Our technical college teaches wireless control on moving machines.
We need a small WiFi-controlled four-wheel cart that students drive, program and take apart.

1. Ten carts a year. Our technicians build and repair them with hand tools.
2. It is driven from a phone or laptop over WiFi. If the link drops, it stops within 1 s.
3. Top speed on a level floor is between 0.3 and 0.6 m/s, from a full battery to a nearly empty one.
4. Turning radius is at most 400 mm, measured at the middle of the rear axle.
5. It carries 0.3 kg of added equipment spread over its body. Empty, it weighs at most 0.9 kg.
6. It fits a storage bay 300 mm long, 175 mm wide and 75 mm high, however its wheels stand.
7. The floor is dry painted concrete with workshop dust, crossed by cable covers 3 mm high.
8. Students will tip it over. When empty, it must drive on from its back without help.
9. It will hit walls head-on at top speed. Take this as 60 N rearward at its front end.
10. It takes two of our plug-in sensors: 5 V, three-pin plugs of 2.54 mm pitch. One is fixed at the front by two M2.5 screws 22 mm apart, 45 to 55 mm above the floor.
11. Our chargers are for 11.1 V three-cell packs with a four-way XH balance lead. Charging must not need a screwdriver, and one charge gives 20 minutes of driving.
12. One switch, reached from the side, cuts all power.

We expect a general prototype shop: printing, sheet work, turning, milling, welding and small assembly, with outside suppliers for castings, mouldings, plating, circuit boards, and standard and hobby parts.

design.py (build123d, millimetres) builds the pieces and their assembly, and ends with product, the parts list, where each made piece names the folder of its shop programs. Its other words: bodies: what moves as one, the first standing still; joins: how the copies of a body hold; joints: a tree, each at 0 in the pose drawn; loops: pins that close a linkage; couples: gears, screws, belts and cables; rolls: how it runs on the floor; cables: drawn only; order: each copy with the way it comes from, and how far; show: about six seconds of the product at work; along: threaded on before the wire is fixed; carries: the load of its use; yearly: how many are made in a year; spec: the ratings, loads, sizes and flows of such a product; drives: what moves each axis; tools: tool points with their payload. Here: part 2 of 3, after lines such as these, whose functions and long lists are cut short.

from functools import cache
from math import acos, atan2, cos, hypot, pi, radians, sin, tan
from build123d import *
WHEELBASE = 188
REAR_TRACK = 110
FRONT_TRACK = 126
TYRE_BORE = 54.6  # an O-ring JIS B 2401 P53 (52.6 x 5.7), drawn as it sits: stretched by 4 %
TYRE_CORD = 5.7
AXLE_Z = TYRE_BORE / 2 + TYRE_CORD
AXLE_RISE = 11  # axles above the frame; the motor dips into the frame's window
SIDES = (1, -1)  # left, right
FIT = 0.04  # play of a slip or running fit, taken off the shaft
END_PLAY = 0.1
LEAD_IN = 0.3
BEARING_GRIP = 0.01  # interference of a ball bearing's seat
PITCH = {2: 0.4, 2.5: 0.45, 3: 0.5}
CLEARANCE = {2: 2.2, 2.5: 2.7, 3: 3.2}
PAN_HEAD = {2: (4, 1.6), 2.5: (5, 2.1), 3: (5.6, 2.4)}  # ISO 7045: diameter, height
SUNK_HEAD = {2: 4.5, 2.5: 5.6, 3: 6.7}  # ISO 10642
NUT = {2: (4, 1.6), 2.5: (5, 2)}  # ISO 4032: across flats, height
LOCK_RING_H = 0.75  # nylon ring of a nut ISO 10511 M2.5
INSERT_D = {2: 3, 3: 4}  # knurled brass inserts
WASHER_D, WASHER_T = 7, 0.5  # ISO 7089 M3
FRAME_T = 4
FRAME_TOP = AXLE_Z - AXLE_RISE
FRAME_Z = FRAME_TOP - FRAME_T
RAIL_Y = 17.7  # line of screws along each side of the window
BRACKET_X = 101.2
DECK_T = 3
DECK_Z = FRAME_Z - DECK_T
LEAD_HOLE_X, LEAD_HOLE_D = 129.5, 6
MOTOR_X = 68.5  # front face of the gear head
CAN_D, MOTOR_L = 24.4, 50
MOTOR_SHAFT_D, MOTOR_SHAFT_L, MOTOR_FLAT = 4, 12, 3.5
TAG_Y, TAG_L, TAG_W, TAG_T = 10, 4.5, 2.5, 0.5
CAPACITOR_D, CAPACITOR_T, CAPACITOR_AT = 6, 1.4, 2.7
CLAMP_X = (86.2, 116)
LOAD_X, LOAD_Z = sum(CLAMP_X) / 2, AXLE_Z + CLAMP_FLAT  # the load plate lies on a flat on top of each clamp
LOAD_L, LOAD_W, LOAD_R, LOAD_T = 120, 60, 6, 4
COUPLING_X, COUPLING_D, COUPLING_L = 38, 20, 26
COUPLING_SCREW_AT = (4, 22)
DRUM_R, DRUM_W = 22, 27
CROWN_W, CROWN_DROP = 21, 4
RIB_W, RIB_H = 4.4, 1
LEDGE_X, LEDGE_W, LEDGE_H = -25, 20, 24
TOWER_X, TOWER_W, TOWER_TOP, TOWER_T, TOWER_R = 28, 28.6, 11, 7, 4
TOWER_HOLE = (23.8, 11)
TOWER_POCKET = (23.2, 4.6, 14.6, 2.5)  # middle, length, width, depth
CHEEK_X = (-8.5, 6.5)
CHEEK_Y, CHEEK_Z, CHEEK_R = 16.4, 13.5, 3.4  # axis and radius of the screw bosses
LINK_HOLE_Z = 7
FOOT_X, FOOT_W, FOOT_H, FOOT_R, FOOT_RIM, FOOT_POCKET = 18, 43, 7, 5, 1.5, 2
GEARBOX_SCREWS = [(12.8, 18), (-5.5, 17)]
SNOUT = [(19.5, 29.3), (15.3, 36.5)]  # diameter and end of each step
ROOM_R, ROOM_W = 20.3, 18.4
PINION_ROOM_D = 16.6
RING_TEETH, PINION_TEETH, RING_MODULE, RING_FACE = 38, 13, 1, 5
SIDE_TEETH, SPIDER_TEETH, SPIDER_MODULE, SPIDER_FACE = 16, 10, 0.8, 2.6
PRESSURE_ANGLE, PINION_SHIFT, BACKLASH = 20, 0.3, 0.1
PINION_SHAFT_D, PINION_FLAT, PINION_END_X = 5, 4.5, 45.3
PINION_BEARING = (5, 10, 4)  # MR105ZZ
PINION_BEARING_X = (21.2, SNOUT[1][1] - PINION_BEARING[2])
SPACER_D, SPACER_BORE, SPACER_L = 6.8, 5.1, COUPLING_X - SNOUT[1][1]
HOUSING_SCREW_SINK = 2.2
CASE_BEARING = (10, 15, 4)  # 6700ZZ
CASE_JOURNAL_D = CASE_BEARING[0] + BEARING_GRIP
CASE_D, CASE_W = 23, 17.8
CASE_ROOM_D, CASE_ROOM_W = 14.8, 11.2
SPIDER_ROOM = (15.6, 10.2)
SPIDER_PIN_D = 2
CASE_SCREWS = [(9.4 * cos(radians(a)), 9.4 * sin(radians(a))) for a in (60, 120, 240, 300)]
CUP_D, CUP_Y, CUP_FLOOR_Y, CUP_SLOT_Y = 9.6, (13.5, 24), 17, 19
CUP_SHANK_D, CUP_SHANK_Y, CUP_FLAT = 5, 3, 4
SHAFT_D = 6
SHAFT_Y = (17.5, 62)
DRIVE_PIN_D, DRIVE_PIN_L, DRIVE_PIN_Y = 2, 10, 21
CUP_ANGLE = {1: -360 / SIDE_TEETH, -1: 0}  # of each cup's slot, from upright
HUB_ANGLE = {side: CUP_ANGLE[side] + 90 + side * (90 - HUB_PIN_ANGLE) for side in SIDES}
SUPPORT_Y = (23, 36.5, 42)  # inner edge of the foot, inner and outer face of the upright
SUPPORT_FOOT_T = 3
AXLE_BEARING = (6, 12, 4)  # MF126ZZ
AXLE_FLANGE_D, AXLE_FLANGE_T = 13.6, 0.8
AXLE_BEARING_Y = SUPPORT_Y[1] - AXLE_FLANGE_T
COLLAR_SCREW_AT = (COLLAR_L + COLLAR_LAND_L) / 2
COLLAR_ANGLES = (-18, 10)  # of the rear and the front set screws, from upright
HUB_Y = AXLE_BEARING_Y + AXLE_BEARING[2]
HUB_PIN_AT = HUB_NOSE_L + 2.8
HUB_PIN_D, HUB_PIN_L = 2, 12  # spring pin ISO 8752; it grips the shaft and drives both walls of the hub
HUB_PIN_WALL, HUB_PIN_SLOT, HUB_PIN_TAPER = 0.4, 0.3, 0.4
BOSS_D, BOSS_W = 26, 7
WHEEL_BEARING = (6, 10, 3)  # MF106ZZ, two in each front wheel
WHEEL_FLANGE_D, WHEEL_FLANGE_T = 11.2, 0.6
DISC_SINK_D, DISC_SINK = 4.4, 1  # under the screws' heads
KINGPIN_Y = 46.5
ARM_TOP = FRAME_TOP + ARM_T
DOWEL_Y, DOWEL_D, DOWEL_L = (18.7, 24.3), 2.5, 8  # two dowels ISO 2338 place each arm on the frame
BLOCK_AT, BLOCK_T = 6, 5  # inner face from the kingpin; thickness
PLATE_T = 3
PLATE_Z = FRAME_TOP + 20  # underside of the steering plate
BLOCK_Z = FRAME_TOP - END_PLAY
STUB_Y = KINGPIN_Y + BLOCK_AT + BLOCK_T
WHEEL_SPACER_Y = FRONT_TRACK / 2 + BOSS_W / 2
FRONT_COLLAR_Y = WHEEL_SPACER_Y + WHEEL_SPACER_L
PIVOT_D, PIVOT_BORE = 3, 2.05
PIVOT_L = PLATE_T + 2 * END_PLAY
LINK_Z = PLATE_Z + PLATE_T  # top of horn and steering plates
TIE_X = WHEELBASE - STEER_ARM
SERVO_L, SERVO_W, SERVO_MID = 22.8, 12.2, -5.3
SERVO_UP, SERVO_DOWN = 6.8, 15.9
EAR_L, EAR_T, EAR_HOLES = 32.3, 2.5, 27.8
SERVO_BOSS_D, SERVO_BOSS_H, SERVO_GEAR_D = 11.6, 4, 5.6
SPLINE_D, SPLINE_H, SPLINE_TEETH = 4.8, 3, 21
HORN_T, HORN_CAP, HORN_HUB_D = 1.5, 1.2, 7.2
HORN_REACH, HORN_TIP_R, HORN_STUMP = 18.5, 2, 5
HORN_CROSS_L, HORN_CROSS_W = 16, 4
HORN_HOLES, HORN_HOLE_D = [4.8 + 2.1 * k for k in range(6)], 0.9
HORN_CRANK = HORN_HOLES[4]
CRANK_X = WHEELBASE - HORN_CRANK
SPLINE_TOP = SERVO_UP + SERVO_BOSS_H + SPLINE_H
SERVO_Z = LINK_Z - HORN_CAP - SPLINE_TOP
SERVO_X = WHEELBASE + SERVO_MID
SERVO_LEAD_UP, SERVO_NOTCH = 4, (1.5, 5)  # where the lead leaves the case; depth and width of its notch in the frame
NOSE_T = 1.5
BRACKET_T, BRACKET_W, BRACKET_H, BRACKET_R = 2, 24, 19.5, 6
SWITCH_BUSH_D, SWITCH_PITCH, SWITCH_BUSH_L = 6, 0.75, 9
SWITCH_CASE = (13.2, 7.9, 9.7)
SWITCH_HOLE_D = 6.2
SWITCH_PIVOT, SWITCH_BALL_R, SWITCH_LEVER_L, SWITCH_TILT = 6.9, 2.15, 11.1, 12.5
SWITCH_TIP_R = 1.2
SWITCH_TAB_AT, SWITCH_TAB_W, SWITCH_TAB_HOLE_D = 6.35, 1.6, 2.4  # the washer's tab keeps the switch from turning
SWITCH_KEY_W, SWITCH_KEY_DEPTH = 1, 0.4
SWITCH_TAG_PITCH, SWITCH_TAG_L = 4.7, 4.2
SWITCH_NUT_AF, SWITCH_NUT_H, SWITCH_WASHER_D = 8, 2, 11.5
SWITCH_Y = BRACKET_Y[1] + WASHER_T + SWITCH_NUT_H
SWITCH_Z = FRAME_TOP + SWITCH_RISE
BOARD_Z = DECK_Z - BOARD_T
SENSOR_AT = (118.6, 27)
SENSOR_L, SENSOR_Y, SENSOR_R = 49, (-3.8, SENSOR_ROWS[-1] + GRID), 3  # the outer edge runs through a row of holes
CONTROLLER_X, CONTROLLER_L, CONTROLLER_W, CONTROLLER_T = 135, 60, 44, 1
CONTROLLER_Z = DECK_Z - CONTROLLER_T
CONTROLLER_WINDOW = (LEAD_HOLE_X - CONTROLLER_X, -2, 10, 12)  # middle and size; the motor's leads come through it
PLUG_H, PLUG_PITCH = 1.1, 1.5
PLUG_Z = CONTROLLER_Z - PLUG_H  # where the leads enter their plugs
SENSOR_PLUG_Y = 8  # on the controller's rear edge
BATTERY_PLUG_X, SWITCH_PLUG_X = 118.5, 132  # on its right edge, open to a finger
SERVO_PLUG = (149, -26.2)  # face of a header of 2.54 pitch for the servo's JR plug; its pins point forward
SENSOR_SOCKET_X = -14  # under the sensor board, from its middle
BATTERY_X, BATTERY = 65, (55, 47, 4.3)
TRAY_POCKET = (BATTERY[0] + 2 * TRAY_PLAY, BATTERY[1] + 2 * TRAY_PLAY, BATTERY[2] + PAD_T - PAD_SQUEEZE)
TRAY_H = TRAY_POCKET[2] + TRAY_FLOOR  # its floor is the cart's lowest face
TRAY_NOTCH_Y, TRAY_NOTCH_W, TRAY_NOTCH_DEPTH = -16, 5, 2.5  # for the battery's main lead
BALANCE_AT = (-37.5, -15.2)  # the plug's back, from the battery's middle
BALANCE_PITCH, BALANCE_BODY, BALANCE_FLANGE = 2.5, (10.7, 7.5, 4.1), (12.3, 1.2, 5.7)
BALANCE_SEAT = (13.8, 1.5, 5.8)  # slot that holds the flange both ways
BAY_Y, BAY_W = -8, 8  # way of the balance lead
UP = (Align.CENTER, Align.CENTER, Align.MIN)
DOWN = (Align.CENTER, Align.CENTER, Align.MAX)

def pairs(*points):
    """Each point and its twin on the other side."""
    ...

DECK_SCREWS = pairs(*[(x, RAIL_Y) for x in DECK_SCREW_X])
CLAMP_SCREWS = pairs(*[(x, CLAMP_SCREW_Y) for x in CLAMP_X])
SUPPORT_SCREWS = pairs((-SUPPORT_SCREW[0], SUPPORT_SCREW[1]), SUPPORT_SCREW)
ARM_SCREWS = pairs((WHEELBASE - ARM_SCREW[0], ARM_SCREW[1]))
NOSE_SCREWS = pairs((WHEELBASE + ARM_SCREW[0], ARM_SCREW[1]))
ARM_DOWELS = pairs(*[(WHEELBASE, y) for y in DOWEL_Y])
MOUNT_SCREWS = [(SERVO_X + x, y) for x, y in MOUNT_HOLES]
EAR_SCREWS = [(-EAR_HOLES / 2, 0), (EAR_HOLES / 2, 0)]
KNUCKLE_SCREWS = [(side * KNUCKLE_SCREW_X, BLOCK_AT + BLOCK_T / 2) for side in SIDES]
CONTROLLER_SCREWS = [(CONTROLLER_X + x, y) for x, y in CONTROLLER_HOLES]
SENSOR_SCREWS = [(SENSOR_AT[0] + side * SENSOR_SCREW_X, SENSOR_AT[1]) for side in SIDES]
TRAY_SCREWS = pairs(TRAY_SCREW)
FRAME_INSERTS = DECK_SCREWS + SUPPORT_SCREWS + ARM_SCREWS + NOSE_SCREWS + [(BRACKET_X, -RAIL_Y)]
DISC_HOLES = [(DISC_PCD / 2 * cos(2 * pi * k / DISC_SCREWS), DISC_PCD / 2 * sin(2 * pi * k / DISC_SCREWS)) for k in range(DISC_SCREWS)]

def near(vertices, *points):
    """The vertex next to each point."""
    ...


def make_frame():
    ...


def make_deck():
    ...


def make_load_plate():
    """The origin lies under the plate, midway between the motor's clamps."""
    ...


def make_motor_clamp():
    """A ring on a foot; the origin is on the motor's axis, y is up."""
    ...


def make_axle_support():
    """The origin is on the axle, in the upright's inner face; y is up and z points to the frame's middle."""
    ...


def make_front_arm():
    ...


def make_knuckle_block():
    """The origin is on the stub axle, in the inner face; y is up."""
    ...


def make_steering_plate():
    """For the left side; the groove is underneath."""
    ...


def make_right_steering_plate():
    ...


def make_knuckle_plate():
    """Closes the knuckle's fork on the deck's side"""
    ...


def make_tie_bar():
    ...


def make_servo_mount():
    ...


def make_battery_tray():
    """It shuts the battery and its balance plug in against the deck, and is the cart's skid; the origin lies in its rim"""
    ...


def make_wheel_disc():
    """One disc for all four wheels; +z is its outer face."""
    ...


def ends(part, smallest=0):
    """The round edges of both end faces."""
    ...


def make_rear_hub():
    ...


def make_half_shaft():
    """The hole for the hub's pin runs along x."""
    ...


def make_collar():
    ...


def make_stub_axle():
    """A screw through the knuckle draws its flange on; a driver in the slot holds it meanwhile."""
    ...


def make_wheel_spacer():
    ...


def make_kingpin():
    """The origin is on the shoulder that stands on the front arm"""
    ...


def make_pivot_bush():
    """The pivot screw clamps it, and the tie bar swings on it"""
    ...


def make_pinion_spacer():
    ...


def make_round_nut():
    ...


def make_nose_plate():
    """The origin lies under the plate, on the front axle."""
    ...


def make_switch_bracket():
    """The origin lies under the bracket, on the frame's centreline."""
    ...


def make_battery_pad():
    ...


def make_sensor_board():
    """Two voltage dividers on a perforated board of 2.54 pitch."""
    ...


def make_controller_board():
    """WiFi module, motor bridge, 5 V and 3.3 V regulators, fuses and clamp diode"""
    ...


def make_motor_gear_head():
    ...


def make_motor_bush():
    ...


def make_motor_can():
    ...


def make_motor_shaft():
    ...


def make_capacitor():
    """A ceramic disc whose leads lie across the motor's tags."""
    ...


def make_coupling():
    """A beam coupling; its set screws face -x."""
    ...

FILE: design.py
# ================================================================ bought: differential gearbox
@cache
def gearbox_shell():
    """Both halves of the housing as one, about the middle of the rear axle."""
    seat = ROOM_W / 2 + CASE_BEARING[2]
    with BuildPart() as shell:
        with BuildSketch() as drum:
            half = [(0, DRUM_W / 2), (DRUM_R - CROWN_DROP, DRUM_W / 2), (DRUM_R, CROWN_W / 2), (DRUM_R, RIB_W / 2), (DRUM_R + RIB_H, RIB_W / 2 - RIB_H / 2)]
            Polygon(*[(r, -y) for r, y in half], *half[::-1], align=None)
            fillet(near(drum.vertices(), *pairs(*half[1:3])), 1.5)
            fillet(near(drum.vertices(), *pairs(half[4])), 0.8)
        revolve(axis=Axis.Y)
        Box(-LEDGE_X, LEDGE_W, LEDGE_H, align=(Align.MAX, Align.CENTER, Align.CENTER))
        with Locations((0, 0, TOWER_TOP)):
            Box(DRUM_R + 0.5, TOWER_W, TOWER_TOP + AXLE_RISE, align=(Align.MIN, Align.CENTER, Align.MAX))
        with BuildSketch(Plane.XY.offset(TOWER_TOP)) as tower:
            Rectangle(TOWER_X, TOWER_W, align=(Align.MIN, Align.CENTER))
            fillet(tower.vertices().group_by(Axis.X)[-1], TOWER_R)
        extrude(amount=-TOWER_T)
        with BuildSketch() as snout:
            (root_d, root_x), (tip_d, tip_x) = SNOUT
            Polygon((DRUM_R - 2, 0), (tip_x, 0), (tip_x, tip_d / 2), (root_x, tip_d / 2), (root_x, root_d / 2), (DRUM_R - 2, root_d / 2), align=None)
            fillet(near(snout.vertices(), (tip_x, tip_d / 2), (root_x, root_d / 2)), 1.2)
        revolve(axis=Axis.X)
        with BuildSketch(Plane.YZ.offset(CHEEK_X[0])):
            with Locations(*[(side * CHEEK_Y, CHEEK_Z) for side in SIDES]):
                Circle(CHEEK_R)
            with Locations((0, CHEEK_Z)):
                Rectangle(2 * (CHEEK_Y + CHEEK_R), CHEEK_Z + AXLE_RISE, align=(Align.CENTER, Align.MAX))
        extrude(amount=CHEEK_X[1] - CHEEK_X[0])
        with BuildSketch(Plane.XY.offset(-AXLE_RISE)) as foot:
            Rectangle(FOOT_X, FOOT_W, align=(Align.MIN, Align.CENTER))
            fillet(foot.vertices().group_by(Axis.X)[-1], FOOT_R)
        extrude(amount=FOOT_H)
        with BuildSketch(Plane.XY.offset(FOOT_H - AXLE_RISE)) as pocket:
            with Locations((CHEEK_X[1], 0)):
                Rectangle(FOOT_X - FOOT_RIM - CHEEK_X[1], FOOT_W - FOOT_RIM, align=(Align.MIN, Align.CENTER))
            fillet(pocket.vertices().group_by(Axis.X)[-1], FOOT_R - FOOT_RIM)
            Rectangle(4 * FOOT_X, TOWER_W, mode=Mode.SUBTRACT)
        extrude(amount=-FOOT_POCKET, mode=Mode.SUBTRACT)
        with Locations((TOWER_POCKET[0], 0, TOWER_TOP)):
            Box(*TOWER_POCKET[1:], align=DOWN, mode=Mode.SUBTRACT)
        with Locations(*[(x, y, TOWER_TOP) for x, y in pairs(TOWER_HOLE)]):
            Hole(2.5 / 2, TOWER_T - 1)
        with Locations(*[Location((CHEEK_X[1], side * CHEEK_Y, LINK_HOLE_Z), (0, 90, 0)) for side in SIDES]):
            Hole(2.5 / 2, 2)
        with Locations(*[(x, y, -AXLE_RISE) for x, y in pairs(*GEARBOX_SCREWS)]):
            Cylinder(2.5 / 2, FOOT_H, align=UP, mode=Mode.SUBTRACT)
        with Locations(Plane.XZ):  # room for the gears, seats of two bearings 6700ZZ, way out for the cups
            Cylinder(ROOM_R, ROOM_W, mode=Mode.SUBTRACT)
            Cylinder(CASE_BEARING[1] / 2, 2 * seat, mode=Mode.SUBTRACT)
            Cylinder(CASE_BEARING[1] / 2 - 1, 2 * seat + 1, mode=Mode.SUBTRACT)
            Hole(DRIVE_PIN_L / 2 + 0.4)
    return shell.part


def make_gearbox_front():
    _, outer, width = PINION_BEARING
    shell = gearbox_shell()
    with BuildPart() as front:
        add(shell)
        split(bisect_by=Plane.YZ, keep=Keep.TOP)
        with Locations(Plane.YZ):
            Cylinder(PINION_ROOM_D / 2, PINION_BEARING_X[0], align=UP, mode=Mode.SUBTRACT)
            Hole(outer / 2 - 0.7)
            with Locations(*[(0, 0, x) for x in PINION_BEARING_X]):
                Cylinder((outer - BEARING_GRIP) / 2, width, align=UP, mode=Mode.SUBTRACT)  # seats of two bearings MR105ZZ
            with Locations(*[(side * CHEEK_Y, CHEEK_Z) for side in SIDES]):
                Cylinder(2.5 / 2, CHEEK_X[1], align=UP, mode=Mode.SUBTRACT)
    return front.part


def make_gearbox_rear():
    shell = gearbox_shell()
    with BuildPart() as rear:
        add(shell)
        split(bisect_by=Plane.YZ, keep=Keep.BOTTOM)
        with Locations(*[Location((CHEEK_X[0], side * CHEEK_Y, CHEEK_Z), (0, -90, 0)) for side in SIDES]):
            CounterBoreHole(CLEARANCE[2.5] / 2, PAN_HEAD[2.5][0] / 2 + 0.1, HOUSING_SCREW_SINK, -CHEEK_X[0])
    return rear.part


def bevel_gear(teeth, mate, module, face, back, shift):
    """A straight bevel gear on z with its apex at the origin, its back at z = back and a gap toward +x."""
    cone, alpha = atan2(teeth, mate), radians(PRESSURE_ANGLE)
    heel = module * hypot(teeth, mate) / 2
    toe = 1 - face / heel
    along, out = Vector(sin(cone), 0, cos(cone)), Vector(cos(cone), 0, -sin(cone))
    top, floor = module * (0.9 + shift), module * (shift - 1.15)
    tip, root = along * heel + out * top, along * heel + out * floor
    pitch_r = heel * tan(cone)  # of the spur gear that the back cone unrolls to

    def flank(height):
        r = pitch_r + height
        pressure = acos(min(1, pitch_r * cos(alpha) / r))
        half_gap = (module * (pi / 2 - 2 * shift * tan(alpha)) + BACKLASH * module) / (2 * pitch_r) + tan(pressure) - pressure - tan(alpha) + alpha
        return r * sin(half_gap), r * cos(half_gap) - pitch_r

    side = [flank(floor), flank(0), flank(top + 0.2 * module)]
    with BuildPart(mode=Mode.PRIVATE) as gap:
        for size in (toe - 0.1, 1.1):
            with BuildSketch(Plane(along * heel * size, x_dir=(0, -1, 0), z_dir=along)):
                with BuildLine():
                    right = ThreePointArc(*[(x * size, y * size) for x, y in side])
                    left = ThreePointArc(*[(-x * size, y * size) for x, y in side])
                    Line(right @ 0, left @ 0)
                    Polyline(right @ 1, (0, (top + module) * size), left @ 1)
                make_face()
        loft(ruled=True)
    with BuildPart() as gear:
        with BuildSketch(Plane.XZ):
            inner = root - out * (0.1 * module)
            Polygon((0, inner.Z * toe), (inner.X * toe, inner.Z * toe), (tip.X * toe, tip.Z * toe), (tip.X, tip.Z), (inner.X, inner.Z), (inner.X, back), (0, back), align=None)
        revolve(axis=Axis.Z)
        with PolarLocations(0, teeth):
            add(gap.part, mode=Mode.SUBTRACT)
    return gear.part


def make_pinion():
    """Its flat faces -x."""
    shoulder = PINION_BEARING_X[0]
    gear = bevel_gear(PINION_TEETH, RING_TEETH, RING_MODULE, RING_FACE, shoulder - 0.6, PINION_SHIFT)
    with BuildPart() as pinion:
        add(gear, rotation=(0, 0, 90 + 180 / PINION_TEETH + 180))
        with Locations((0, 0, shoulder)):
            Cylinder(SPACER_D / 2, 1, align=DOWN)
            Cylinder(PINION_SHAFT_D / 2, PINION_END_X - shoulder, align=UP)
        with Locations((PINION_SHAFT_D / 2 - PINION_FLAT, 0, COUPLING_X + 1)):
            Box(PINION_SHAFT_D, PINION_SHAFT_D, COUPLING_L, align=(Align.MAX, Align.CENTER, Align.MIN), mode=Mode.SUBTRACT)
    return pinion.part


def make_ring_gear():
    """It is the lid of the case, and carries one journal."""
    gear = bevel_gear(RING_TEETH, PINION_TEETH, RING_MODULE, RING_FACE, CASE_W / 2, -PINION_SHIFT)
    with BuildPart() as ring:
        add(gear, rotation=(0, 0, 90))
        with Locations((0, 0, CASE_ROOM_W / 2)):
            Cylinder(CASE_D / 2, CASE_ROOM_W, align=DOWN, mode=Mode.SUBTRACT)
            Cylinder(CASE_D / 2, 1, align=UP)
        with Locations((0, 0, ROOM_W / 2)):
            Cylinder(CASE_BEARING[0] / 2 + 0.7, 1, align=DOWN)
            Cylinder(CASE_JOURNAL_D / 2, CASE_BEARING[2], align=UP)
        Hole(CUP_SHANK_D / 2 + 0.03)
        with Locations(*[(x, y, CASE_W / 2) for x, y in CASE_SCREWS]):
            CounterSinkHole(CLEARANCE[2] / 2, SUNK_HEAD[2] / 2, counter_sink_angle=90)
    return ring.part


def make_differential_case():
    """Open toward +z; the spiders' pin lies along x."""
    with BuildPart() as case:
        with Locations((0, 0, CASE_ROOM_W / 2)):
            Cylinder(CASE_D / 2, (CASE_W + CASE_ROOM_W) / 2, align=DOWN)
        with Locations((0, 0, -ROOM_W / 2)):
            Cylinder(CASE_BEARING[0] / 2 + 0.7, 1, align=UP)
            Cylinder(CASE_JOURNAL_D / 2, CASE_BEARING[2], align=DOWN)
        Cylinder(CASE_ROOM_D / 2, CASE_ROOM_W, mode=Mode.SUBTRACT)
        Box(*SPIDER_ROOM, CASE_ROOM_W, mode=Mode.SUBTRACT)
        Hole(CUP_SHANK_D / 2 + 0.03)
        with Locations(Plane.YZ):
            Hole(SPIDER_PIN_D / 2)
        with Locations(*[(x, y, CASE_ROOM_W / 2) for x, y in CASE_SCREWS]):
            Hole(2 / 2, 6)
    return case.part


def make_side_gear():
    gear = bevel_gear(SIDE_TEETH, SPIDER_TEETH, SPIDER_MODULE, SPIDER_FACE, CASE_ROOM_W / 2 - END_PLAY, -PINION_SHIFT)
    with BuildPart() as side:
        add(gear)
        with BuildSketch():
            Circle(CUP_SHANK_D / 2)
            Rectangle(CUP_SHANK_D, CUP_FLAT, mode=Mode.INTERSECT)
        extrude(amount=CASE_W, mode=Mode.SUBTRACT)
    return side.part


def make_spider_gear():
    gear = bevel_gear(SPIDER_TEETH, SIDE_TEETH, SPIDER_MODULE, SPIDER_FACE, SPIDER_ROOM[0] / 2 - END_PLAY, PINION_SHIFT)
    with BuildPart() as spider:
        add(gear, rotation=(0, 0, 180 / SPIDER_TEETH))
        Hole(SPIDER_PIN_D / 2 + 0.03)
    return spider.part


def make_spider_pin():
    with BuildPart() as pin:
        Cylinder(SPIDER_PIN_D / 2, CASE_D - 1)
    return pin.part


def make_drive_cup():
    """The origin is the middle of the axle; the slot runs along x."""
    with BuildPart() as cup:
        with BuildSketch(Plane.XY.offset(CUP_SHANK_Y)):
            Circle(CUP_SHANK_D / 2)
            Rectangle(CUP_SHANK_D, CUP_FLAT, mode=Mode.INTERSECT)
        extrude(amount=CASE_ROOM_W / 2 - END_PLAY - CUP_SHANK_Y)
        with Locations((0, 0, CUP_Y[0])):
            Cylinder(CUP_SHANK_D / 2, CUP_Y[0] - CASE_ROOM_W / 2 + END_PLAY, align=DOWN)
            Cylinder(CUP_D / 2, CUP_Y[1] - CUP_Y[0], align=UP)
        with Locations((0, 0, CUP_Y[1])):
            CounterSinkHole(SHAFT_D / 2 + 0.02, SHAFT_D / 2 + LEAD_IN, CUP_Y[1] - CUP_FLOOR_Y, 90)
            Box(CUP_D, DRIVE_PIN_D + 0.08, CUP_Y[1] - CUP_SLOT_Y, align=DOWN, mode=Mode.SUBTRACT)
    return cup.part


def make_inner_ring(bore, outer, width):
    with BuildPart() as ring:
        Cylinder(bore / 2 + 0.15 * (outer - bore), width, align=UP)
        Hole(bore / 2)
        with Locations((0, 0, width / 2)):
            Torus((bore + outer) / 4, 0.18 * (outer - bore) + 0.03, mode=Mode.SUBTRACT)  # raceway
    return ring.part


def make_outer_ring(bore, outer, width, flange=None):
    with BuildPart() as ring:
        Cylinder(outer / 2, width, align=UP)
        if flange:
            Cylinder(flange[0] / 2, flange[1], align=UP)
        Hole(bore / 2 + 0.15 * (outer - bore) + 0.03)
        with Locations((0, 0, width / 2)):
            Torus((bore + outer) / 4, 0.18 * (outer - bore))
        with Locations((0, 0, 0), (0, 0, width)):
            Cylinder(outer / 2 - 0.12 * (outer - bore), 0.5, mode=Mode.SUBTRACT)
    return ring.part


# ================================================================ bought: servo, switch, battery, tyre
def make_servo_case():
    with BuildPart() as case:
        with BuildSketch(Plane.XY.offset(-SERVO_DOWN)):
            with Locations((SERVO_MID, 0)):
                RectangleRounded(SERVO_L, SERVO_W, 0.8)
        extrude(amount=SERVO_UP + SERVO_DOWN)
        with BuildSketch(Plane.XY.offset(4), Plane.XY.offset(-10)):  # seams of lid and floor
            with Locations((SERVO_MID, 0)):
                Rectangle(SERVO_L + 1, SERVO_W + 1)
                RectangleRounded(SERVO_L - 0.5, SERVO_W - 0.5, 0.6, mode=Mode.SUBTRACT)
        extrude(amount=0.25, mode=Mode.SUBTRACT)
        with BuildSketch():
            with Locations((SERVO_MID, 0)):
                RectangleRounded(EAR_L, SERVO_W, 1)
                with Locations(*EAR_SCREWS):
                    Circle(CLEARANCE[2] / 2, mode=Mode.SUBTRACT)
        extrude(amount=EAR_T)
        with BuildSketch(Plane.XY.offset(SERVO_UP)):
            Circle(SERVO_BOSS_D / 2)
            with Locations((-SERVO_BOSS_D / 2 - 0.8, 0)):
                Circle(SERVO_GEAR_D / 2)
        extrude(amount=SERVO_BOSS_H)
        with Locations((0, 0, SERVO_UP + SERVO_BOSS_H)):
            Hole(SPLINE_D / 2 + 0.03, SERVO_BOSS_H)
    return case.part


def spline():
    """The 21-tooth output spline of micro servos."""
    with BuildSketch(Plane.XY.offset(SERVO_UP + SERVO_BOSS_H + 0.3)) as teeth:
        Polygon(*[((SPLINE_D / 2 - 0.3 * (k % 2)) * cos(pi * k / SPLINE_TEETH), (SPLINE_D / 2 - 0.3 * (k % 2)) * sin(pi * k / SPLINE_TEETH)) for k in range(2 * SPLINE_TEETH)], align=None)
    return teeth.sketch


def make_servo_output():
    teeth = spline()
    with BuildPart() as output:
        with Locations((0, 0, SERVO_UP + END_PLAY)):
            Cylinder(SPLINE_D / 2, SERVO_BOSS_H + 0.3 - END_PLAY, align=UP)
        extrude(teeth, SPLINE_H - 0.3)
        with Locations((0, 0, SPLINE_TOP)):
            Hole(2 / 2, 5)
    return output.part


def make_servo_horn():
    """The servo's own cross horn. At the bench its front arm is snipped off, and its fifth hole guides a drill for the pivot;
    the tie bar's slot takes up 0.5 in that radius either way."""
    top, teeth = SPLINE_TOP + HORN_CAP, spline()
    with BuildPart() as horn:
        with Locations((0, 0, top)):
            Cylinder(HORN_HUB_D / 2, SPLINE_H + HORN_CAP - 0.5, align=DOWN)
        with BuildSketch(Plane.XY.offset(top)):
            tip, root = HORN_TIP_R - HORN_REACH, HORN_HUB_D / 2 + 0.1
            Polygon((tip, -HORN_TIP_R), (0, -root), (HORN_STUMP - 1, 0.5 - root), (HORN_STUMP, 1.5 - root), (HORN_STUMP, root - 1.5), (HORN_STUMP - 1, root - 0.5), (0, root), (tip, HORN_TIP_R), align=None)
            with Locations((tip, 0)):
                Circle(HORN_TIP_R)
            SlotOverall(HORN_CROSS_L, HORN_CROSS_W, rotation=90)
            with Locations(*[(-at, 0) for at in HORN_HOLES], *pairs(*[(0, at) for at in HORN_HOLES[:2]])):
                Circle(HORN_HOLE_D / 2, mode=Mode.SUBTRACT)
        extrude(amount=-HORN_T)
        extrude(teeth, SPLINE_H - 0.3, mode=Mode.SUBTRACT)
        with Locations((0, 0), (-HORN_CRANK, 0)):
            Hole(PIVOT_BORE / 2)
    return horn.part


def make_switch_bush():
    with BuildPart() as bush:
        Box(SWITCH_CASE[0], SWITCH_CASE[1], 0.5, align=DOWN)  # steel cover of the case
        Cylinder(SWITCH_BUSH_D / 2, SWITCH_BUSH_L, align=UP)
        chamfer(bush.edges().group_by(Axis.Z)[-1], 0.4)
        with Locations((0, 0, SWITCH_PIVOT - SWITCH_BALL_R - 0.05)):
            Cylinder(SWITCH_BALL_R + 0.05, SWITCH_BUSH_L, align=UP, mode=Mode.SUBTRACT)
        with Locations((0, SWITCH_BUSH_D / 2, 0)):
            Box(SWITCH_KEY_W, 2 * SWITCH_KEY_DEPTH, SWITCH_BUSH_L, align=UP, mode=Mode.SUBTRACT)
    return bush.part


def make_switch_washer():
    """Its key lies in the bush's groove, and its tab in the bracket."""
    with BuildPart() as washer:
        with BuildSketch():
            Circle(SWITCH_WASHER_D / 2)
            Rectangle(SWITCH_TAB_W, SWITCH_TAB_AT, align=(Align.CENTER, Align.MIN))
            Circle(SWITCH_HOLE_D / 2, mode=Mode.SUBTRACT)
            with Locations((0, SWITCH_HOLE_D / 2)):
                Rectangle(SWITCH_KEY_W - END_PLAY, 2 * SWITCH_KEY_DEPTH)
        extrude(amount=WASHER_T)
        with Locations((0, SWITCH_TAB_AT, 0)):
            Box(SWITCH_TAB_W, WASHER_T, BRACKET_T, align=UP)
    return washer.part


def make_switch_case():
    with BuildPart() as case:
        with Locations((0, 0, -0.5)):
            Box(SWITCH_CASE[0], SWITCH_CASE[1], SWITCH_CASE[2] - 0.5, align=DOWN)
        chamfer(case.edges().group_by(Axis.Z)[0], 0.4)
    return case.part


def make_switch_tags():
    with BuildPart() as tags:
        with Locations((0, 0, -SWITCH_CASE[2])):
            Box(2 * SWITCH_TAG_PITCH + 0.8, 2, 0.3, align=DOWN)
            with GridLocations(SWITCH_TAG_PITCH, 0, 3, 1):
                Box(0.8, 2, SWITCH_TAG_L, align=DOWN)
    return tags.part


def make_switch_lever():
    with BuildPart() as lever:
        Sphere(SWITCH_BALL_R)
        Cone(1, SWITCH_TIP_R, SWITCH_LEVER_L, align=UP)
        with Locations((0, 0, SWITCH_LEVER_L)):
            Sphere(SWITCH_TIP_R)
    return lever.part


def make_battery():
    with BuildPart() as battery:
        Box(*BATTERY, align=DOWN)
        fillet(battery.edges(), 1.5)
    return battery.part


def make_balance_plug():
    """JST XHP-4; it mates toward -y, and the origin is on top of its flange, at the back"""
    (width, length, height), thick = BALANCE_BODY, BALANCE_FLANGE[2]
    with BuildPart() as plug:
        with Locations((0, 0, -thick)):
            Box(*BALANCE_FLANGE, align=(Align.CENTER, Align.MAX, Align.MIN))
            Box(width, length, height, align=(Align.CENTER, Align.MAX, Align.MIN))
            with GridLocations(3 * BALANCE_PITCH, 0, 2, 1):  # keys
                Box(0.8, length - 1, height + 0.7, align=(Align.CENTER, Align.MAX, Align.MIN))
        with Locations((0, -length, height / 2 - thick)):
            with GridLocations(BALANCE_PITCH, 0, 4, 1):  # sunk contacts
                Box(1.1, length, 1.1, mode=Mode.SUBTRACT)
    return plug.part


def make_tyre():
    with BuildPart() as tyre:
        Torus((TYRE_BORE + TYRE_CORD) / 2, TYRE_CORD / 2)
    return tyre.part


# ================================================================ bought: fasteners
def make_pan_screw(d, length):
    head_d, head_h = PAN_HEAD[d]
    tip = [(0.38 * d, -length), (d / 2, 0.12 * d - length)]
    with BuildPart() as screw:
        with BuildSketch(Plane.XZ) as side:
            Polygon((0, -length), *tip, (d / 2, 0), (head_d / 2, 0), (head_d / 2, head_h), (0, head_h), align=None)
            fillet(near(side.vertices(), (head_d / 2, head_h)), 0.55 * head_h)
        revolve(axis=Axis.Z)
        with BuildSketch(Plane.XZ, Plane.YZ):  # cross recess
            Polygon((-0.2 * d, 0.35 * head_h), (0.2 * d, 0.35 * head_h), (0.5 * d, head_h), (-0.5 * d, head_h), align=None)
        extrude(amount=0.11 * d, both=True, mode=Mode.SUBTRACT)
    return screw.part


def make_sunk_screw(d, length):
    r = SUNK_HEAD[d] / 2
    with BuildPart() as screw:
        with BuildSketch(Plane.XZ):
            Polygon((0, -length), (0.4 * d, -length), (d / 2, 0.1 * d - length), (d / 2, d / 2 - r), (r, 0), (0, 0), align=None)
        revolve(axis=Axis.Z)
        with BuildSketch():
            RegularPolygon(0.31 * d, 6, major_radius=False)
        extrude(amount=-0.4 * d, mode=Mode.SUBTRACT)
    return screw.part


def make_set_screw(d, length):
    with BuildPart() as screw:
        Cylinder(d / 2, length, align=DOWN)
        chamfer(screw.edges().group_by(Axis.Z)[0], 0.12 * d)
        with BuildSketch():
            RegularPolygon(d / 4, 6, major_radius=False)
        extrude(amount=-0.4 * length, mode=Mode.SUBTRACT)
    return screw.part


def make_insert(d, length):
    with BuildPart() as insert:
        Cylinder(INSERT_D[d] / 2, length, align=DOWN)
        Hole(d / 2)
    return insert.part


def make_nut(d, across_flats, height, ring=0):
    with BuildPart() as nut:
        Cylinder(across_flats / 2 / cos(pi / 6), height, align=UP)
        chamfer(ends(nut), 0.07 * across_flats)
        with BuildSketch():
            RegularPolygon(across_flats / 2, 6, major_radius=False)
        extrude(amount=height, mode=Mode.INTERSECT)
        if ring:
            Cylinder(0.47 * across_flats, height + ring, align=UP)
        Hole(d / 2)
    return nut.part


def make_washer(bore, outer):
    with BuildPart() as washer:
        Cylinder(outer / 2, WASHER_T, align=UP)
        Hole(bore / 2)
    return washer.part


def make_dowel(d, length):
    with BuildPart() as pin:
        Cylinder(d / 2, length, align=UP)
        chamfer(ends(pin), d / 10)
    return pin.part


def make_hub_pin():
    with BuildPart() as pin:
        Cylinder(HUB_PIN_D / 2, HUB_PIN_L, align=DOWN)
        chamfer(ends(pin), HUB_PIN_TAPER, HUB_PIN_WALL / 2)
        Hole(HUB_PIN_D / 2 - HUB_PIN_WALL)
        with Locations((0, -HUB_PIN_D / 2, 0)):
            Box(HUB_PIN_SLOT, HUB_PIN_D, HUB_PIN_L, align=DOWN, mode=Mode.SUBTRACT)
    return pin.part


# ================================================================ places
def upright(x, y, z):
    return Location((x, y, z))


def hanging(x, y, z):
    return Location((x, y, z), (180, 0, 0))


def lean(angle):
    """Upright, leant forward by the angle."""
    return sin(radians(angle)), 0, cos(radians(angle))


def on_axle(x, side, y, angle=0, inward=False):
    """On an axle, y from the centreline: z points outward, and x leans forward from upright by the angle."""
    return Plane((x, side * y, AXLE_Z), x_dir=lean(angle), z_dir=(0, -side if inward else side, 0)).location


def on_drive(x, way=1):
    """On the motor's axis: z points forward (or back), x up."""
    return Plane((x, 0, AXLE_Z), x_dir=(0, 0, 1), z_dir=(way, 0, 0)).location


def radial(at, r):
    """For a screw that comes in from +x, with its origin r from the z axis."""
    return Location((r, 0, at), (0, 90, 0))


def at_kingpin(side, z):
    """y points outward."""
    return Location((WHEELBASE, side * KINGPIN_Y, z), (0, 0, 90 - 90 * side))


if __name__ == "__main__":
    shafts = [on_axle(0, side, SHAFT_Y[0], HUB_ANGLE[side]) for side in SIDES]
    hubs = [on_axle(0, side, HUB_Y, HUB_ANGLE[side]) for side in SIDES]
    collars = [on_axle(0, side, AXLE_BEARING_Y, COLLAR_ANGLES[0], inward=True) for side in SIDES]
    collars += [on_axle(WHEELBASE, side, FRONT_COLLAR_Y, COLLAR_ANGLES[1]) for side in SIDES]
    wheels = [on_axle(0, side, REAR_TRACK / 2, HUB_ANGLE[side]) for side in SIDES]
    wheels += [on_axle(WHEELBASE, side, FRONT_TRACK / 2, 180) for side in SIDES]
    wheel_bearings = [on_axle(WHEELBASE, side, FRONT_TRACK / 2 + way * BOSS_W / 2, inward=way > 0) for way in (-1, 1) for side in SIDES]
    clamps = [Plane((x, 0, AXLE_Z), x_dir=(0, side, 0), z_dir=(side, 0, 0)).location for x, side in zip(CLAMP_X, SIDES)]
    motor, coupling, case = on_drive(MOTOR_X, -1), on_drive(COUPLING_X), on_axle(0, 1, 0)
    servo = upright(WHEELBASE, 0, SERVO_Z)
    switch = Plane((BRACKET_X, SWITCH_Y, SWITCH_Z), x_dir=(0, 0, 1), z_dir=(0, -1, 0)).location
    flats = (PINION_FLAT - PINION_SHAFT_D / 2, MOTOR_FLAT - MOTOR_SHAFT_D / 2)

    clamp, support, arm, block = make_motor_clamp(), make_axle_support(), make_front_arm(), make_knuckle_block()
    knuckle_plate, kingpin, stub = make_knuckle_plate(), make_kingpin(), make_stub_axle()
    disc, tyre, hub, half_shaft, collar = make_wheel_disc(), make_tyre(), make_rear_hub(), make_half_shaft(), make_collar()
    wheel_spacer, pivot_bush, round_nut = make_wheel_spacer(), make_pivot_bush(), make_round_nut()
    drive_pin, arm_dowel, hub_pin = make_dowel(DRIVE_PIN_D, DRIVE_PIN_L), make_dowel(DOWEL_D, DOWEL_L), make_hub_pin()
    side_gear, spider, cup = make_side_gear(), make_spider_gear(), make_drive_cup()
    axle_rings = make_inner_ring(*AXLE_BEARING), make_outer_ring(*AXLE_BEARING, (AXLE_FLANGE_D, AXLE_FLANGE_T))
    wheel_rings = make_inner_ring(*WHEEL_BEARING), make_outer_ring(*WHEEL_BEARING, (WHEEL_FLANGE_D, WHEEL_FLANGE_T))
    case_rings = make_inner_ring(*CASE_BEARING), make_outer_ring(*CASE_BEARING)
    pinion_rings = make_inner_ring(*PINION_BEARING), make_outer_ring(*PINION_BEARING)
    pan = {size: make_pan_screw(*size) for size in [(2, 5), (2, 6), (2, 8), (2, 10), (2.5, 8), (2.5, 10), (2.5, 12), (3, 6), (3, 8), (3, 16), (3, 18)]}
    sunk = {size: make_sunk_screw(*size) for size in [(2, 8), (2, 10), (2.5, 8), (2.5, 10), (3, 8), (3, 10)]}
    set_screw = {size: make_set_screw(*size) for size in [(3, 3), (3, 8)]}
    washer, pivot_nut, board_nut = make_washer(CLEARANCE[3], WASHER_D), make_nut(2, *NUT[2]), make_nut(2.5, *NUT[2.5], LOCK_RING_H)
    frame_insert, deck_insert, switch_nut = make_insert(3, FRAME_T), make_insert(2, DECK_T), make_nut(SWITCH_BUSH_D, SWITCH_NUT_AF, SWITCH_NUT_H)

    assembly = Compound(children=[
        upright(0, 0, FRAME_Z) * make_frame(),  # Frame-1
        *[hanging(x, y, FRAME_Z) * frame_insert for x, y in FRAME_INSERTS],  # Frame insert
        upright(0, 0, DECK_Z) * make_deck(),  # Deck-1
        *[hanging(x, y, DECK_Z) * sunk[3, 8] for x, y in DECK_SCREWS],  # Deck screw

        motor * make_motor_gear_head(),  # Motor gear head-1
        motor * make_motor_bush(),  # Motor bush-1
        motor * make_motor_can(),  # Motor can-1
        motor * make_motor_shaft(),  # Motor shaft-1
        motor * Location((TAG_W / 2, 0, -MOTOR_L - CAPACITOR_AT)) * make_capacitor(),  # Capacitor-1
        *[place * clamp for place in clamps],  # Motor clamp
        *[place * radial(0, CAN_D / 2 + 6) * pan[2, 6] for place in clamps],  # Motor lock screw
        *[hanging(x, y, FRAME_Z) * sunk[2.5, 10] for x, y in CLAMP_SCREWS],  # Clamp screw
        upright(LOAD_X, 0, LOAD_Z) * make_load_plate(),  # Load plate-1
        *[upright(x, 0, LOAD_Z + LOAD_T) * sunk[2.5, 8] for x in CLAMP_X],  # Load plate screw
        coupling * make_coupling(),  # Coupling-1
        *[coupling * Rot(0, 0, 180) * radial(at, r + 8) * set_screw[3, 8] for at, r in zip(COUPLING_SCREW_AT, flats)],  # Coupling screw
        on_drive(SNOUT[1][1]) * make_pinion_spacer(),  # Pinion spacer-1

        upright(0, 0, AXLE_Z) * make_gearbox_front(),  # Gearbox front-1
        upright(0, 0, AXLE_Z) * make_gearbox_rear(),  # Gearbox rear-1
        *[Location((CHEEK_X[0] + HOUSING_SCREW_SINK, side * CHEEK_Y, AXLE_Z + CHEEK_Z), (0, -90, 0)) * pan[2.5, 12] for side in SIDES],  # Housing screw
        *[hanging(x, y, FRAME_Z) * pan[2.5, 10] for x, y in pairs(*GEARBOX_SCREWS)],  # Gearbox screw
        on_drive(0) * make_pinion(),  # Pinion-1
        *[on_drive(x) * pinion_rings[0] for x in PINION_BEARING_X],  # Pinion bearing inner ring
        *[on_drive(x) * pinion_rings[1] for x in PINION_BEARING_X],  # Pinion bearing outer ring
        case * make_ring_gear(),  # Ring gear-1
        case * make_differential_case(),  # Differential case-1
        *[case * Location((x, y, CASE_W / 2)) * sunk[2, 8] for x, y in CASE_SCREWS],  # Case screw
        upright(0, 0, AXLE_Z) * make_spider_pin(),  # Spider pin-1
        *[Location((0, 0, AXLE_Z), (90 - 90 * side, 0, 90)) * spider for side in SIDES],  # Spider gear
        *[on_axle(0, side, 0, CUP_ANGLE[side]) * side_gear for side in SIDES],  # Side gear
        *[on_axle(0, side, 0, CUP_ANGLE[side]) * cup for side in SIDES],  # Drive cup
        *[on_axle(0, side, ROOM_W / 2) * case_rings[0] for side in SIDES],  # Case bearing inner ring
        *[on_axle(0, side, ROOM_W / 2) * case_rings[1] for side in SIDES],  # Case bearing outer ring

        *[on_axle(0, side, SUPPORT_Y[1], 90 * side, inward=True) * support for side in SIDES],  # Axle support
        *[upright(x, y, FRAME_TOP + SUPPORT_FOOT_T) * pan[3, 8] for x, y in SUPPORT_SCREWS],  # Support screw
        *[on_axle(0, side, AXLE_BEARING_Y) * axle_rings[0] for side in SIDES],  # Axle bearing inner ring
        *[on_axle(0, side, AXLE_BEARING_Y) * axle_rings[1] for side in SIDES],  # Axle bearing outer ring
        *[place * half_shaft for place in shafts],  # Half shaft
        *[on_axle(0, side, 0, CUP_ANGLE[side]) * radial(DRIVE_PIN_Y, -DRIVE_PIN_L / 2) * drive_pin for side in SIDES],  # Drive pin
        *[place * hub for place in hubs],  # Rear hub
        *[place * radial(HUB_PIN_AT, HUB_PIN_L / 2) * hub_pin for place in hubs],  # Hub pin
        *[place * Location((x, y, BOSS_W / 2 - DISC_SINK)) * pan[2, 10] for place in wheels[:2] for x, y in DISC_HOLES],  # Wheel screw
        *[place * disc for place in wheels],  # Wheel disc
        *[place * tyre for place in wheels],  # Tyre
        *[place * collar for place in collars],  # Collar
        *[place * radial(COLLAR_SCREW_AT, (SHAFT_D - FIT) / 2 + 3) * set_screw[3, 3] for place in collars],  # Collar screw

        *[upright(x, y, FRAME_Z) * arm_dowel for x, y in ARM_DOWELS],  # Arm dowel
        *[at_kingpin(side, FRAME_TOP) * arm for side in SIDES],  # Front arm
        *[upright(x, y, ARM_TOP) * pan[3, 16] for x, y in ARM_SCREWS],  # Arm screw
        *[at_kingpin(side, ARM_TOP) * kingpin for side in SIDES],  # Kingpin
        *[on_axle(WHEELBASE, side, KINGPIN_Y + BLOCK_AT, -90 * side) * block for side in SIDES],  # Knuckle block
        upright(WHEELBASE, KINGPIN_Y, PLATE_Z + PLATE_T / 2) * make_steering_plate(),  # Steering plate-1
        upright(WHEELBASE, -KINGPIN_Y, PLATE_Z + PLATE_T / 2) * make_right_steering_plate(),  # Right steering plate-1
        *[at_kingpin(side, BLOCK_Z - PLATE_T / 2) * knuckle_plate for side in SIDES],  # Knuckle plate
        *[at_kingpin(side, LINK_Z) * upright(x, y, 0) * pan[2, 8] for side in SIDES for x, y in KNUCKLE_SCREWS],  # Steering plate screw
        *[at_kingpin(side, BLOCK_Z) * hanging(x, y, -PLATE_T) * pan[2, 8] for side in SIDES for x, y in KNUCKLE_SCREWS],  # Knuckle plate screw
        *[on_axle(WHEELBASE, side, STUB_Y) * stub for side in SIDES],  # Stub axle
        *[on_axle(WHEELBASE, side, KINGPIN_Y + BLOCK_AT, inward=True) * sunk[3, 10] for side in SIDES],  # Stub screw
        *[place * wheel_rings[0] for place in wheel_bearings],  # Wheel bearing inner ring
        *[place * wheel_rings[1] for place in wheel_bearings],  # Wheel bearing outer ring
        *[on_axle(WHEELBASE, side, WHEEL_SPACER_Y) * wheel_spacer for side in SIDES],  # Wheel spacer

        upright(TIE_X, 0, LINK_Z + END_PLAY) * make_tie_bar(),  # Tie bar-1
        *[upright(x, y, LINK_Z) * pivot_bush for x, y in [*pairs((TIE_X, KINGPIN_Y)), (CRANK_X, 0)]],  # Pivot bush
        *[upright(TIE_X, side * KINGPIN_Y, LINK_Z + PIVOT_L) * pan[2, 8] for side in SIDES],  # Pivot screw
        *[hanging(TIE_X, side * KINGPIN_Y, PLATE_Z) * pivot_nut for side in SIDES],  # Pivot nut
        hanging(CRANK_X, 0, LINK_Z - HORN_T) * pan[2, 8],  # Horn pivot screw-1
        *[upright(CRANK_X, 0, LINK_Z + PIVOT_L + k * NUT[2][1]) * pivot_nut for k in range(2)],  # Horn pivot nut

        upright(SERVO_X, 0, FRAME_TOP) * make_servo_mount(),  # Servo mount-1
        *[hanging(x, y, FRAME_Z) * sunk[2, 8] for x, y in MOUNT_SCREWS],  # Mount screw
        servo * make_servo_case(),  # Servo case-1
        servo * make_servo_output(),  # Servo output-1
        servo * make_servo_horn(),  # Servo horn-1
        upright(WHEELBASE, 0, LINK_Z) * pan[2, 5],  # Horn screw-1
        *[upright(SERVO_X + x, y, SERVO_Z + EAR_T) * pan[2, 8] for x, y in EAR_SCREWS],  # Servo screw

        upright(WHEELBASE, 0, ARM_TOP) * make_nose_plate(),  # Nose plate-1
        *[upright(x, y, ARM_TOP + NOSE_T) * washer for x, y in NOSE_SCREWS],  # Nose washer
        *[upright(x, y, ARM_TOP + NOSE_T + WASHER_T) * pan[3, 18] for x, y in NOSE_SCREWS],  # Nose screw
        upright(BRACKET_X, 0, FRAME_TOP) * make_switch_bracket(),  # Switch bracket-1
        upright(BRACKET_X, -RAIL_Y, FRAME_TOP + BRACKET_T) * washer,  # Bracket washer-1
        upright(BRACKET_X, -RAIL_Y, FRAME_TOP + BRACKET_T + WASHER_T) * pan[3, 6],  # Bracket screw-1
        switch * make_switch_bush(),  # Switch bush-1
        switch * make_switch_case(),  # Switch case-1
        switch * make_switch_tags(),  # Switch tags-1
        switch * Location((0, 0, SWITCH_PIVOT), (0, SWITCH_TILT, 0)) * make_switch_lever(),  # Switch lever-1
        *[switch * Location((0, 0, z), (0, 0, 30)) * switch_nut for z in (0, SWITCH_NUT_H + WASHER_T + BRACKET_T)],  # Switch nut
        switch * upright(0, 0, SWITCH_NUT_H) * make_switch_washer(),  # Switch washer-1

        upright(*SENSOR_AT, BOARD_Z) * make_sensor_board(),  # Sensor board-1
        *[hanging(x, y, BOARD_Z) * pan[2.5, 8] for x, y in SENSOR_SCREWS],  # Sensor board screw
        *[upright(x, y, FRAME_Z) * round_nut for x, y in SENSOR_SCREWS],  # Round nut
        hanging(CONTROLLER_X, 0, DECK_Z) * make_controller_board(),  # Controller board-1
        *[upright(x, y, FRAME_Z) * sunk[2.5, 8] for x, y in CONTROLLER_SCREWS],  # Controller screw
        *[hanging(x, y, CONTROLLER_Z) * board_nut for x, y in CONTROLLER_SCREWS],  # Controller nut
        upright(BATTERY_X, 0, DECK_Z - TRAY_POCKET[2]) * make_battery_pad(),  # Battery pad-1
        upright(BATTERY_X, 0, DECK_Z) * make_battery(),  # Battery-1
        upright(BATTERY_X + BALANCE_AT[0], BALANCE_AT[1], DECK_Z + BALANCE_FLANGE[2] - BALANCE_SEAT[2]) * make_balance_plug(),  # Balance plug-1
        upright(BATTERY_X, 0, DECK_Z) * make_battery_tray(),  # Battery tray-1
        *[hanging(x, y, DECK_Z) * deck_insert for x, y in TRAY_SCREWS],  # Deck insert
        *[hanging(x, y, DECK_Z - TRAY_H) * sunk[2, 10] for x, y in TRAY_SCREWS],  # Tray screw
    ])


# ================================================================ the product
def copies(name, *numbers):
    return [f"{name}-{k}" for k in numbers]


def made(name, material, finish, **more):
    return {name: {"folder": name.lower().replace(" ", "_"), "material": material, "finish": finish, **more}}


def bought(name, material, finish, grams, **more):
    return {"bought": name, "material": material, "finish": finish, "grams": grams, **more}


def thread(d, start, end, male=False, pitch=None):
    return {"male": male, "d": d, "pitch": pitch or PITCH[d], "from": list(start), "to": list(end)}


def step(put, way, travel):
    return {"put": put if isinstance(put, list) else [put], "from": list(way), "travel": travel}


def hinge(name, on, moves, at, axis, **more):
    return {"name": name, "type": "hinge", "on": on, "moves": moves, "at": list(at), "axis": list(axis), **more}


def cable(d, finish, *way):
    """way: points, each with the direction in which the cable passes it."""
    return {"d": d, "finish": finish, "through": [["frame", list(point), list(direction)] for point, direction in way]}


def ribbon(d, pitch, colours, *way):
    """Wires that lie side by side, from left to right."""
    def beside(point, direction, across):
        return tuple(Vector(point) + Vector(direction[1], -direction[0]).normalized() * across), direction
    return [cable(d, f"{colour} plastic", *[beside(*stop, (k - (len(colours) - 1) / 2) * pitch) for stop in way]) for k, colour in enumerate(colours)]


ABOVE, BELOW, AHEAD, BEHIND, LEFT, RIGHT = (0, 0, 1), (0, 0, -1), (1, 0, 0), (-1, 0, 0), (0, 1, 0), (0, -1, 0)
ACETAL, WHITE, BRASS = "acetal (POM)", "white plastic", "brass C360"
MOTOR = "gear motor 25 mm, 370 size, 12 V, 399 rpm, 0.04 N m rated, 0.25 N m and 2.1 A stalled"
DIFFERENTIAL = "differential gear set for 1/10 model cars, complete with 38-tooth ring gear and drive cups"
SERVO = "hobby servo micro 9 g, plastic gears, 5 V, 0.15 N m, 150 mm lead with JR plug"
PACK = "lithium polymer battery pack 3S 11.1 V 300 mAh 10C, three cells 401844 side by side, protection board with its own thermistor, main lead and balance lead"
SWITCH = "miniature toggle switch, single pole, red case 13.2 x 7.9, bush M6 x 0.75, 5 A 28 V DC"
BEARINGS = {"Axle": ("flanged ball bearing MF126ZZ 6 x 12 x 4", 0.5, 1.4), "Wheel": ("flanged ball bearing MF106ZZ 6 x 10 x 3", 0.25, 0.55),
            "Case": ("ball bearing 6700ZZ 10 x 15 x 4", 0.6, 1.3), "Pinion": ("ball bearing MR105ZZ 5 x 10 x 4", 0.4, 0.9)}
OVER_LEVER = [[0, -4, 1.5], [0, -45, 0]]  # the switch's lever stands aslant
HANDS = [(1, "left", 1), (2, "right", -1)]
STEERING_PLATES = {1: "Steering plate-1", 2: "Right steering plate-1"}


def rear_axle_steps(k, hand, side):
    out, inside = (0, side, 0), (0, -side, 0)
    return [
        {"group": f"{hand} support", "steps": [{"put": [f"Axle support-{k}"]}, step([f"Axle bearing outer ring-{k}", f"Axle bearing inner ring-{k}"], inside, 20)]},
        {"group": f"{hand} axle", "steps": [
            {"put": [f"Half shaft-{k}"]}, step(f"Drive pin-{k}", lean(CUP_ANGLE[side]), 15), step(f"Collar-{k}", out, 40), step(f"@{hand} support", out, 45),
            step(f"Rear hub-{k}", out, 30), step(f"Hub pin-{k}", lean(HUB_ANGLE[side]), 16), step(f"Collar screw-{k}", lean(COLLAR_ANGLES[0]), 10)]},
        step(f"@{hand} axle", out, 30),
        step(copies("Support screw", k, k + 2), ABOVE, 35),
    ]


def front_arm_steps(k, hand, side):
    return [
        {"group": f"{hand} knuckle", "steps": [
            {"put": [f"Knuckle block-{k}"]}, step(f"Stub axle-{k}", (0, side, 0), 10), step(f"Stub screw-{k}", (0, -side, 0), 14), step(f"Knuckle plate-{k}", BELOW, 10),
            step(copies("Knuckle plate screw", 2 * k - 1, 2 * k), BELOW, 12)]},
        {"group": f"{hand} arm", "steps": [
            {"put": [f"Front arm-{k}"]}, step(f"Kingpin-{k}", ABOVE, 20), step(f"@{hand} knuckle", BELOW, 25), step(STEERING_PLATES[k], ABOVE, 10),
            step(copies("Steering plate screw", 2 * k - 1, 2 * k), ABOVE, 12)]},
        step(f"@{hand} arm", ABOVE, 35),
        step(f"Arm screw-{k}", ABOVE, 30),
    ]


def wheel_steps(k, hand, side):
    out, inside = (0, side, 0), (0, -side, 0)
    return [
        {"group": f"{hand} rear wheel", "steps": [{"put": [f"Wheel disc-{k}"]}, step(f"Tyre-{k}", out, 12)]},
        step(f"@{hand} rear wheel", out, 20),
        step(copies("Wheel screw", 3 * k - 2, 3 * k - 1, 3 * k), out, 15),
        {"group": f"{hand} front wheel", "steps": [
            {"put": [f"Wheel disc-{k + 2}"]}, step(f"Tyre-{k + 2}", out, 12),
            *[step([f"Wheel bearing outer ring-{n}", f"Wheel bearing inner ring-{n}"], way, 10) for n, way in ((k, inside), (k + 2, out))]]},
        step(f"@{hand} front wheel", out, 25),
        step(f"Wheel spacer-{k}", out, 12),
        step(f"Collar-{k + 2}", out, 12),
        step(f"Collar screw-{k + 2}", lean(COLLAR_ANGLES[1]), 10),
    ]


def motor_lead(side, colour):
    """From a tag of the motor, in its sleeve, through the deck and the controller's window to J3."""
    x, mouth = LEAD_HOLE_X - side * PLUG_PITCH / 2, CONTROLLER_WINDOW[3] / 2 - CONTROLLER_WINDOW[1]
    sleeve = [((MOTOR_X + MOTOR_L + TAG_L - 0.5, side * TAG_Y, AXLE_Z), (1, -0.5 * side, -0.3)), ((127, side * 6.3, AXLE_Z - 3.5), (0.5, -0.6 * side, -0.65))]
    return [cable(2, "black rubber", *sleeve),
            cable(1.2, colour, *sleeve, ((x, 0, FRAME_Z + 2), BELOW), ((x, 0, DECK_Z + 1), BELOW), ((x, 4.5, PLUG_Z - 0.7), LEFT), ((x, mouth + 1.5, PLUG_Z), LEFT))]


def switch_lead(side, tag_z, *way):
    """From a tag of the switch, in its sleeve, round the bracket and the deck's edge to an outer way of J2."""
    tag_y = SWITCH_Y + SWITCH_CASE[2] + SWITCH_TAG_L
    sleeve = [((BRACKET_X, tag_y - 0.5, tag_z), LEFT), ((BRACKET_X + 0.8 * side, tag_y + 4.5, tag_z), (0.4 * side, 1, 0))]
    plug = ((SWITCH_PLUG_X + side * PLUG_PITCH, 1 - CONTROLLER_W / 2, PLUG_Z), LEFT)
    return [cable(2.4, "black rubber", *sleeve), cable(1.4, "red plastic", *sleeve, *way, plug)]


def balance_lead(k, colour):
    """From a tap of the cells, through the tray's bay to the balance plug."""
    z, across = DECK_Z - BALANCE_SEAT[2] + BALANCE_BODY[2] / 2, k - 1.5
    return cable(1, f"{colour} plastic", ((BATTERY_X - BATTERY[0] / 2, BAY_Y - 1.2 * across, z + 1), BEHIND),
                 ((BATTERY_X + BALANCE_AT[0] + BALANCE_PITCH * across, BALANCE_AT[1], z), RIGHT))


CONTROLLER_REAR = CONTROLLER_X - CONTROLLER_L / 2
CABLES = [
    *motor_lead(1, "#6fa8dc plastic"),
    *motor_lead(-1, WHITE),
    *switch_lead(-1, SWITCH_Z + SWITCH_TAG_PITCH, ((94, -22.8, 36), (-1, 0, -0.3)), ((85, -28.5, 28), (-0.5, -0.6, -0.7)), ((83, -34.2, 18), (0, -0.2, -1)),
                 ((89, -31.5, 11.3), (0.9, 0.4, 0)), ((102, -29.5, 10.8), AHEAD), ((123.5, -28, 11), AHEAD)),
    *switch_lead(1, SWITCH_Z, ((107.5, -23.8, 32), (1, 0, -0.2)), ((114, -29.5, 27), (0.35, -0.6, -0.75)), ((116, -33.4, 19), (0.3, -0.15, -1)), ((124, -32.8, 13), (1, 0.25, -0.1))),
    # The battery's main lead is 40 long; its bow lets the plug be drawn out of J1
    *ribbon(1.4, 2, ("black", "red"), ((BATTERY_X + BATTERY[0] / 2, TRAY_NOTCH_Y, DECK_Z - TRAY_NOTCH_DEPTH / 2), AHEAD), ((97, TRAY_NOTCH_Y, DECK_Z - TRAY_NOTCH_DEPTH / 2), AHEAD),
            ((103, -22, PLUG_Z), (0.3, -1, 0)), ((111.5, -28.8, PLUG_Z), AHEAD), ((BATTERY_PLUG_X, 1 - CONTROLLER_W / 2, PLUG_Z), LEFT)),
    *[balance_lead(k, colour) for k, colour in enumerate(("black", "blue", "yellow", "red"))],
    # The servo's lead takes one turn round the servo's foot, and is taped down there; tape and plugs are not drawn
    *ribbon(1, 1.25, ("#5a3420", "red", "#e07a1f"), ((SERVO_X + SERVO_L / 2, 0, SERVO_Z - SERVO_DOWN + SERVO_LEAD_UP), (1, 0, -0.7)), ((201, 8, 16), LEFT), ((193, 16, 17), BEHIND),
            ((176, 11, 14), (-1, -0.5, 0)), ((168, 0, 13.3), RIGHT), ((176, -10, 14), (1, -0.3, 0)), ((192, -11, 17), AHEAD), ((198, -17, 17), RIGHT), ((191, -23, 17), BEHIND),
            ((166, SERVO_PLUG[1], PLUG_Z), BEHIND), ((*SERVO_PLUG, PLUG_Z), BEHIND)),
    *ribbon(0.8, 1, ("red", "yellow", "white", "black"), ((SENSOR_AT[0] + SENSOR_SOCKET_X, SENSOR_AT[1] + SENSOR_Y[0] + 1, BOARD_Z - PLUG_H), RIGHT),
            ((101, 13.5, 12), (-0.15, -1, 0)), ((CONTROLLER_REAR + 1, SENSOR_PLUG_Y, PLUG_Z), AHEAD)),
]

product = {
    "name": "WiFi-controlled four-wheel cart",
    "yearly": 10,
    "pieces": {
        **made("Frame", ACETAL, WHITE),
        **made("Deck", "plywood", "maple"),
        **made("Load plate", "plywood", "maple"),
        **made("Motor clamp", ACETAL, WHITE),
        **made("Axle support", ACETAL, WHITE),
        **made("Front arm", ACETAL, WHITE),
        **made("Knuckle block", ACETAL, WHITE),
        **made("Steering plate", ACETAL, WHITE),
        **made("Right steering plate", ACETAL, WHITE),
        **made("Knuckle plate", ACETAL, WHITE),
        **made("Tie bar", ACETAL, WHITE),
        **made("Servo mount", ACETAL, WHITE),
        **made("Rear hub", ACETAL, WHITE),
        **made("Wheel disc", "aluminium 6061-T6", "aluminium"),
        **made("Half shaft", BRASS, "brass"),
        **made("Wheel spacer", BRASS, "brass"),
        **made("Pivot bush", BRASS, "brass"),
        **made("Pinion spacer", BRASS, "brass"),
        **made("Round nut", BRASS, "brass"),
        **made("Collar", "free-cutting steel 11SMnPb30", "blackened steel"),
        **made("Stub axle", BRASS, "brass"),
        **made("Kingpin", "stainless steel 303", "stainless steel"),
        **made("Nose plate", "aluminium 5052-H32", "aluminium"),
        **made("Switch bracket", "aluminium 5052-H32", "aluminium"),
        **made("Battery tray", ACETAL, WHITE),
        **made("Battery pad", "foam", "black foam"),
        **made("Sensor board", "FR4", "#8fa040 plastic"),
        **made("Controller board", "FR4", "green plastic"),
        "Motor gear head": bought(MOTOR, "zinc", "zinc steel", 32),
        "Motor bush": bought(MOTOR, "sintered bronze", "bronze", 1),
        "Motor can": bought(MOTOR, "steel", "zinc steel", 51),
        "Motor shaft": bought(MOTOR, "steel", "steel", 2),
        "Capacitor": bought("ceramic disc capacitor 100 nF 50 V", "ceramic", "#d9962b plastic", 0.2),
        "Coupling": bought("beam coupling 20 x 26, bores 4 and 5", "aluminium", "aluminium", 18, threads=[thread(3, (-COUPLING_D / 2, 0, at), (-PINION_SHAFT_D / 2, 0, at)) for at in COUPLING_SCREW_AT]),
        "Gearbox front": bought("gearbox housing for 1/10 model cars, front half", "PA6-GF30", "#2b2d31 plastic", 20, threads=[
            *[thread(2.5, (0, side * CHEEK_Y, CHEEK_Z), (CHEEK_X[1], side * CHEEK_Y, CHEEK_Z)) for side in SIDES],
            *[thread(2.5, (x, y, -AXLE_RISE), (x, y, FOOT_H - FOOT_POCKET - AXLE_RISE)) for x, y in pairs(GEARBOX_SCREWS[0])]]),
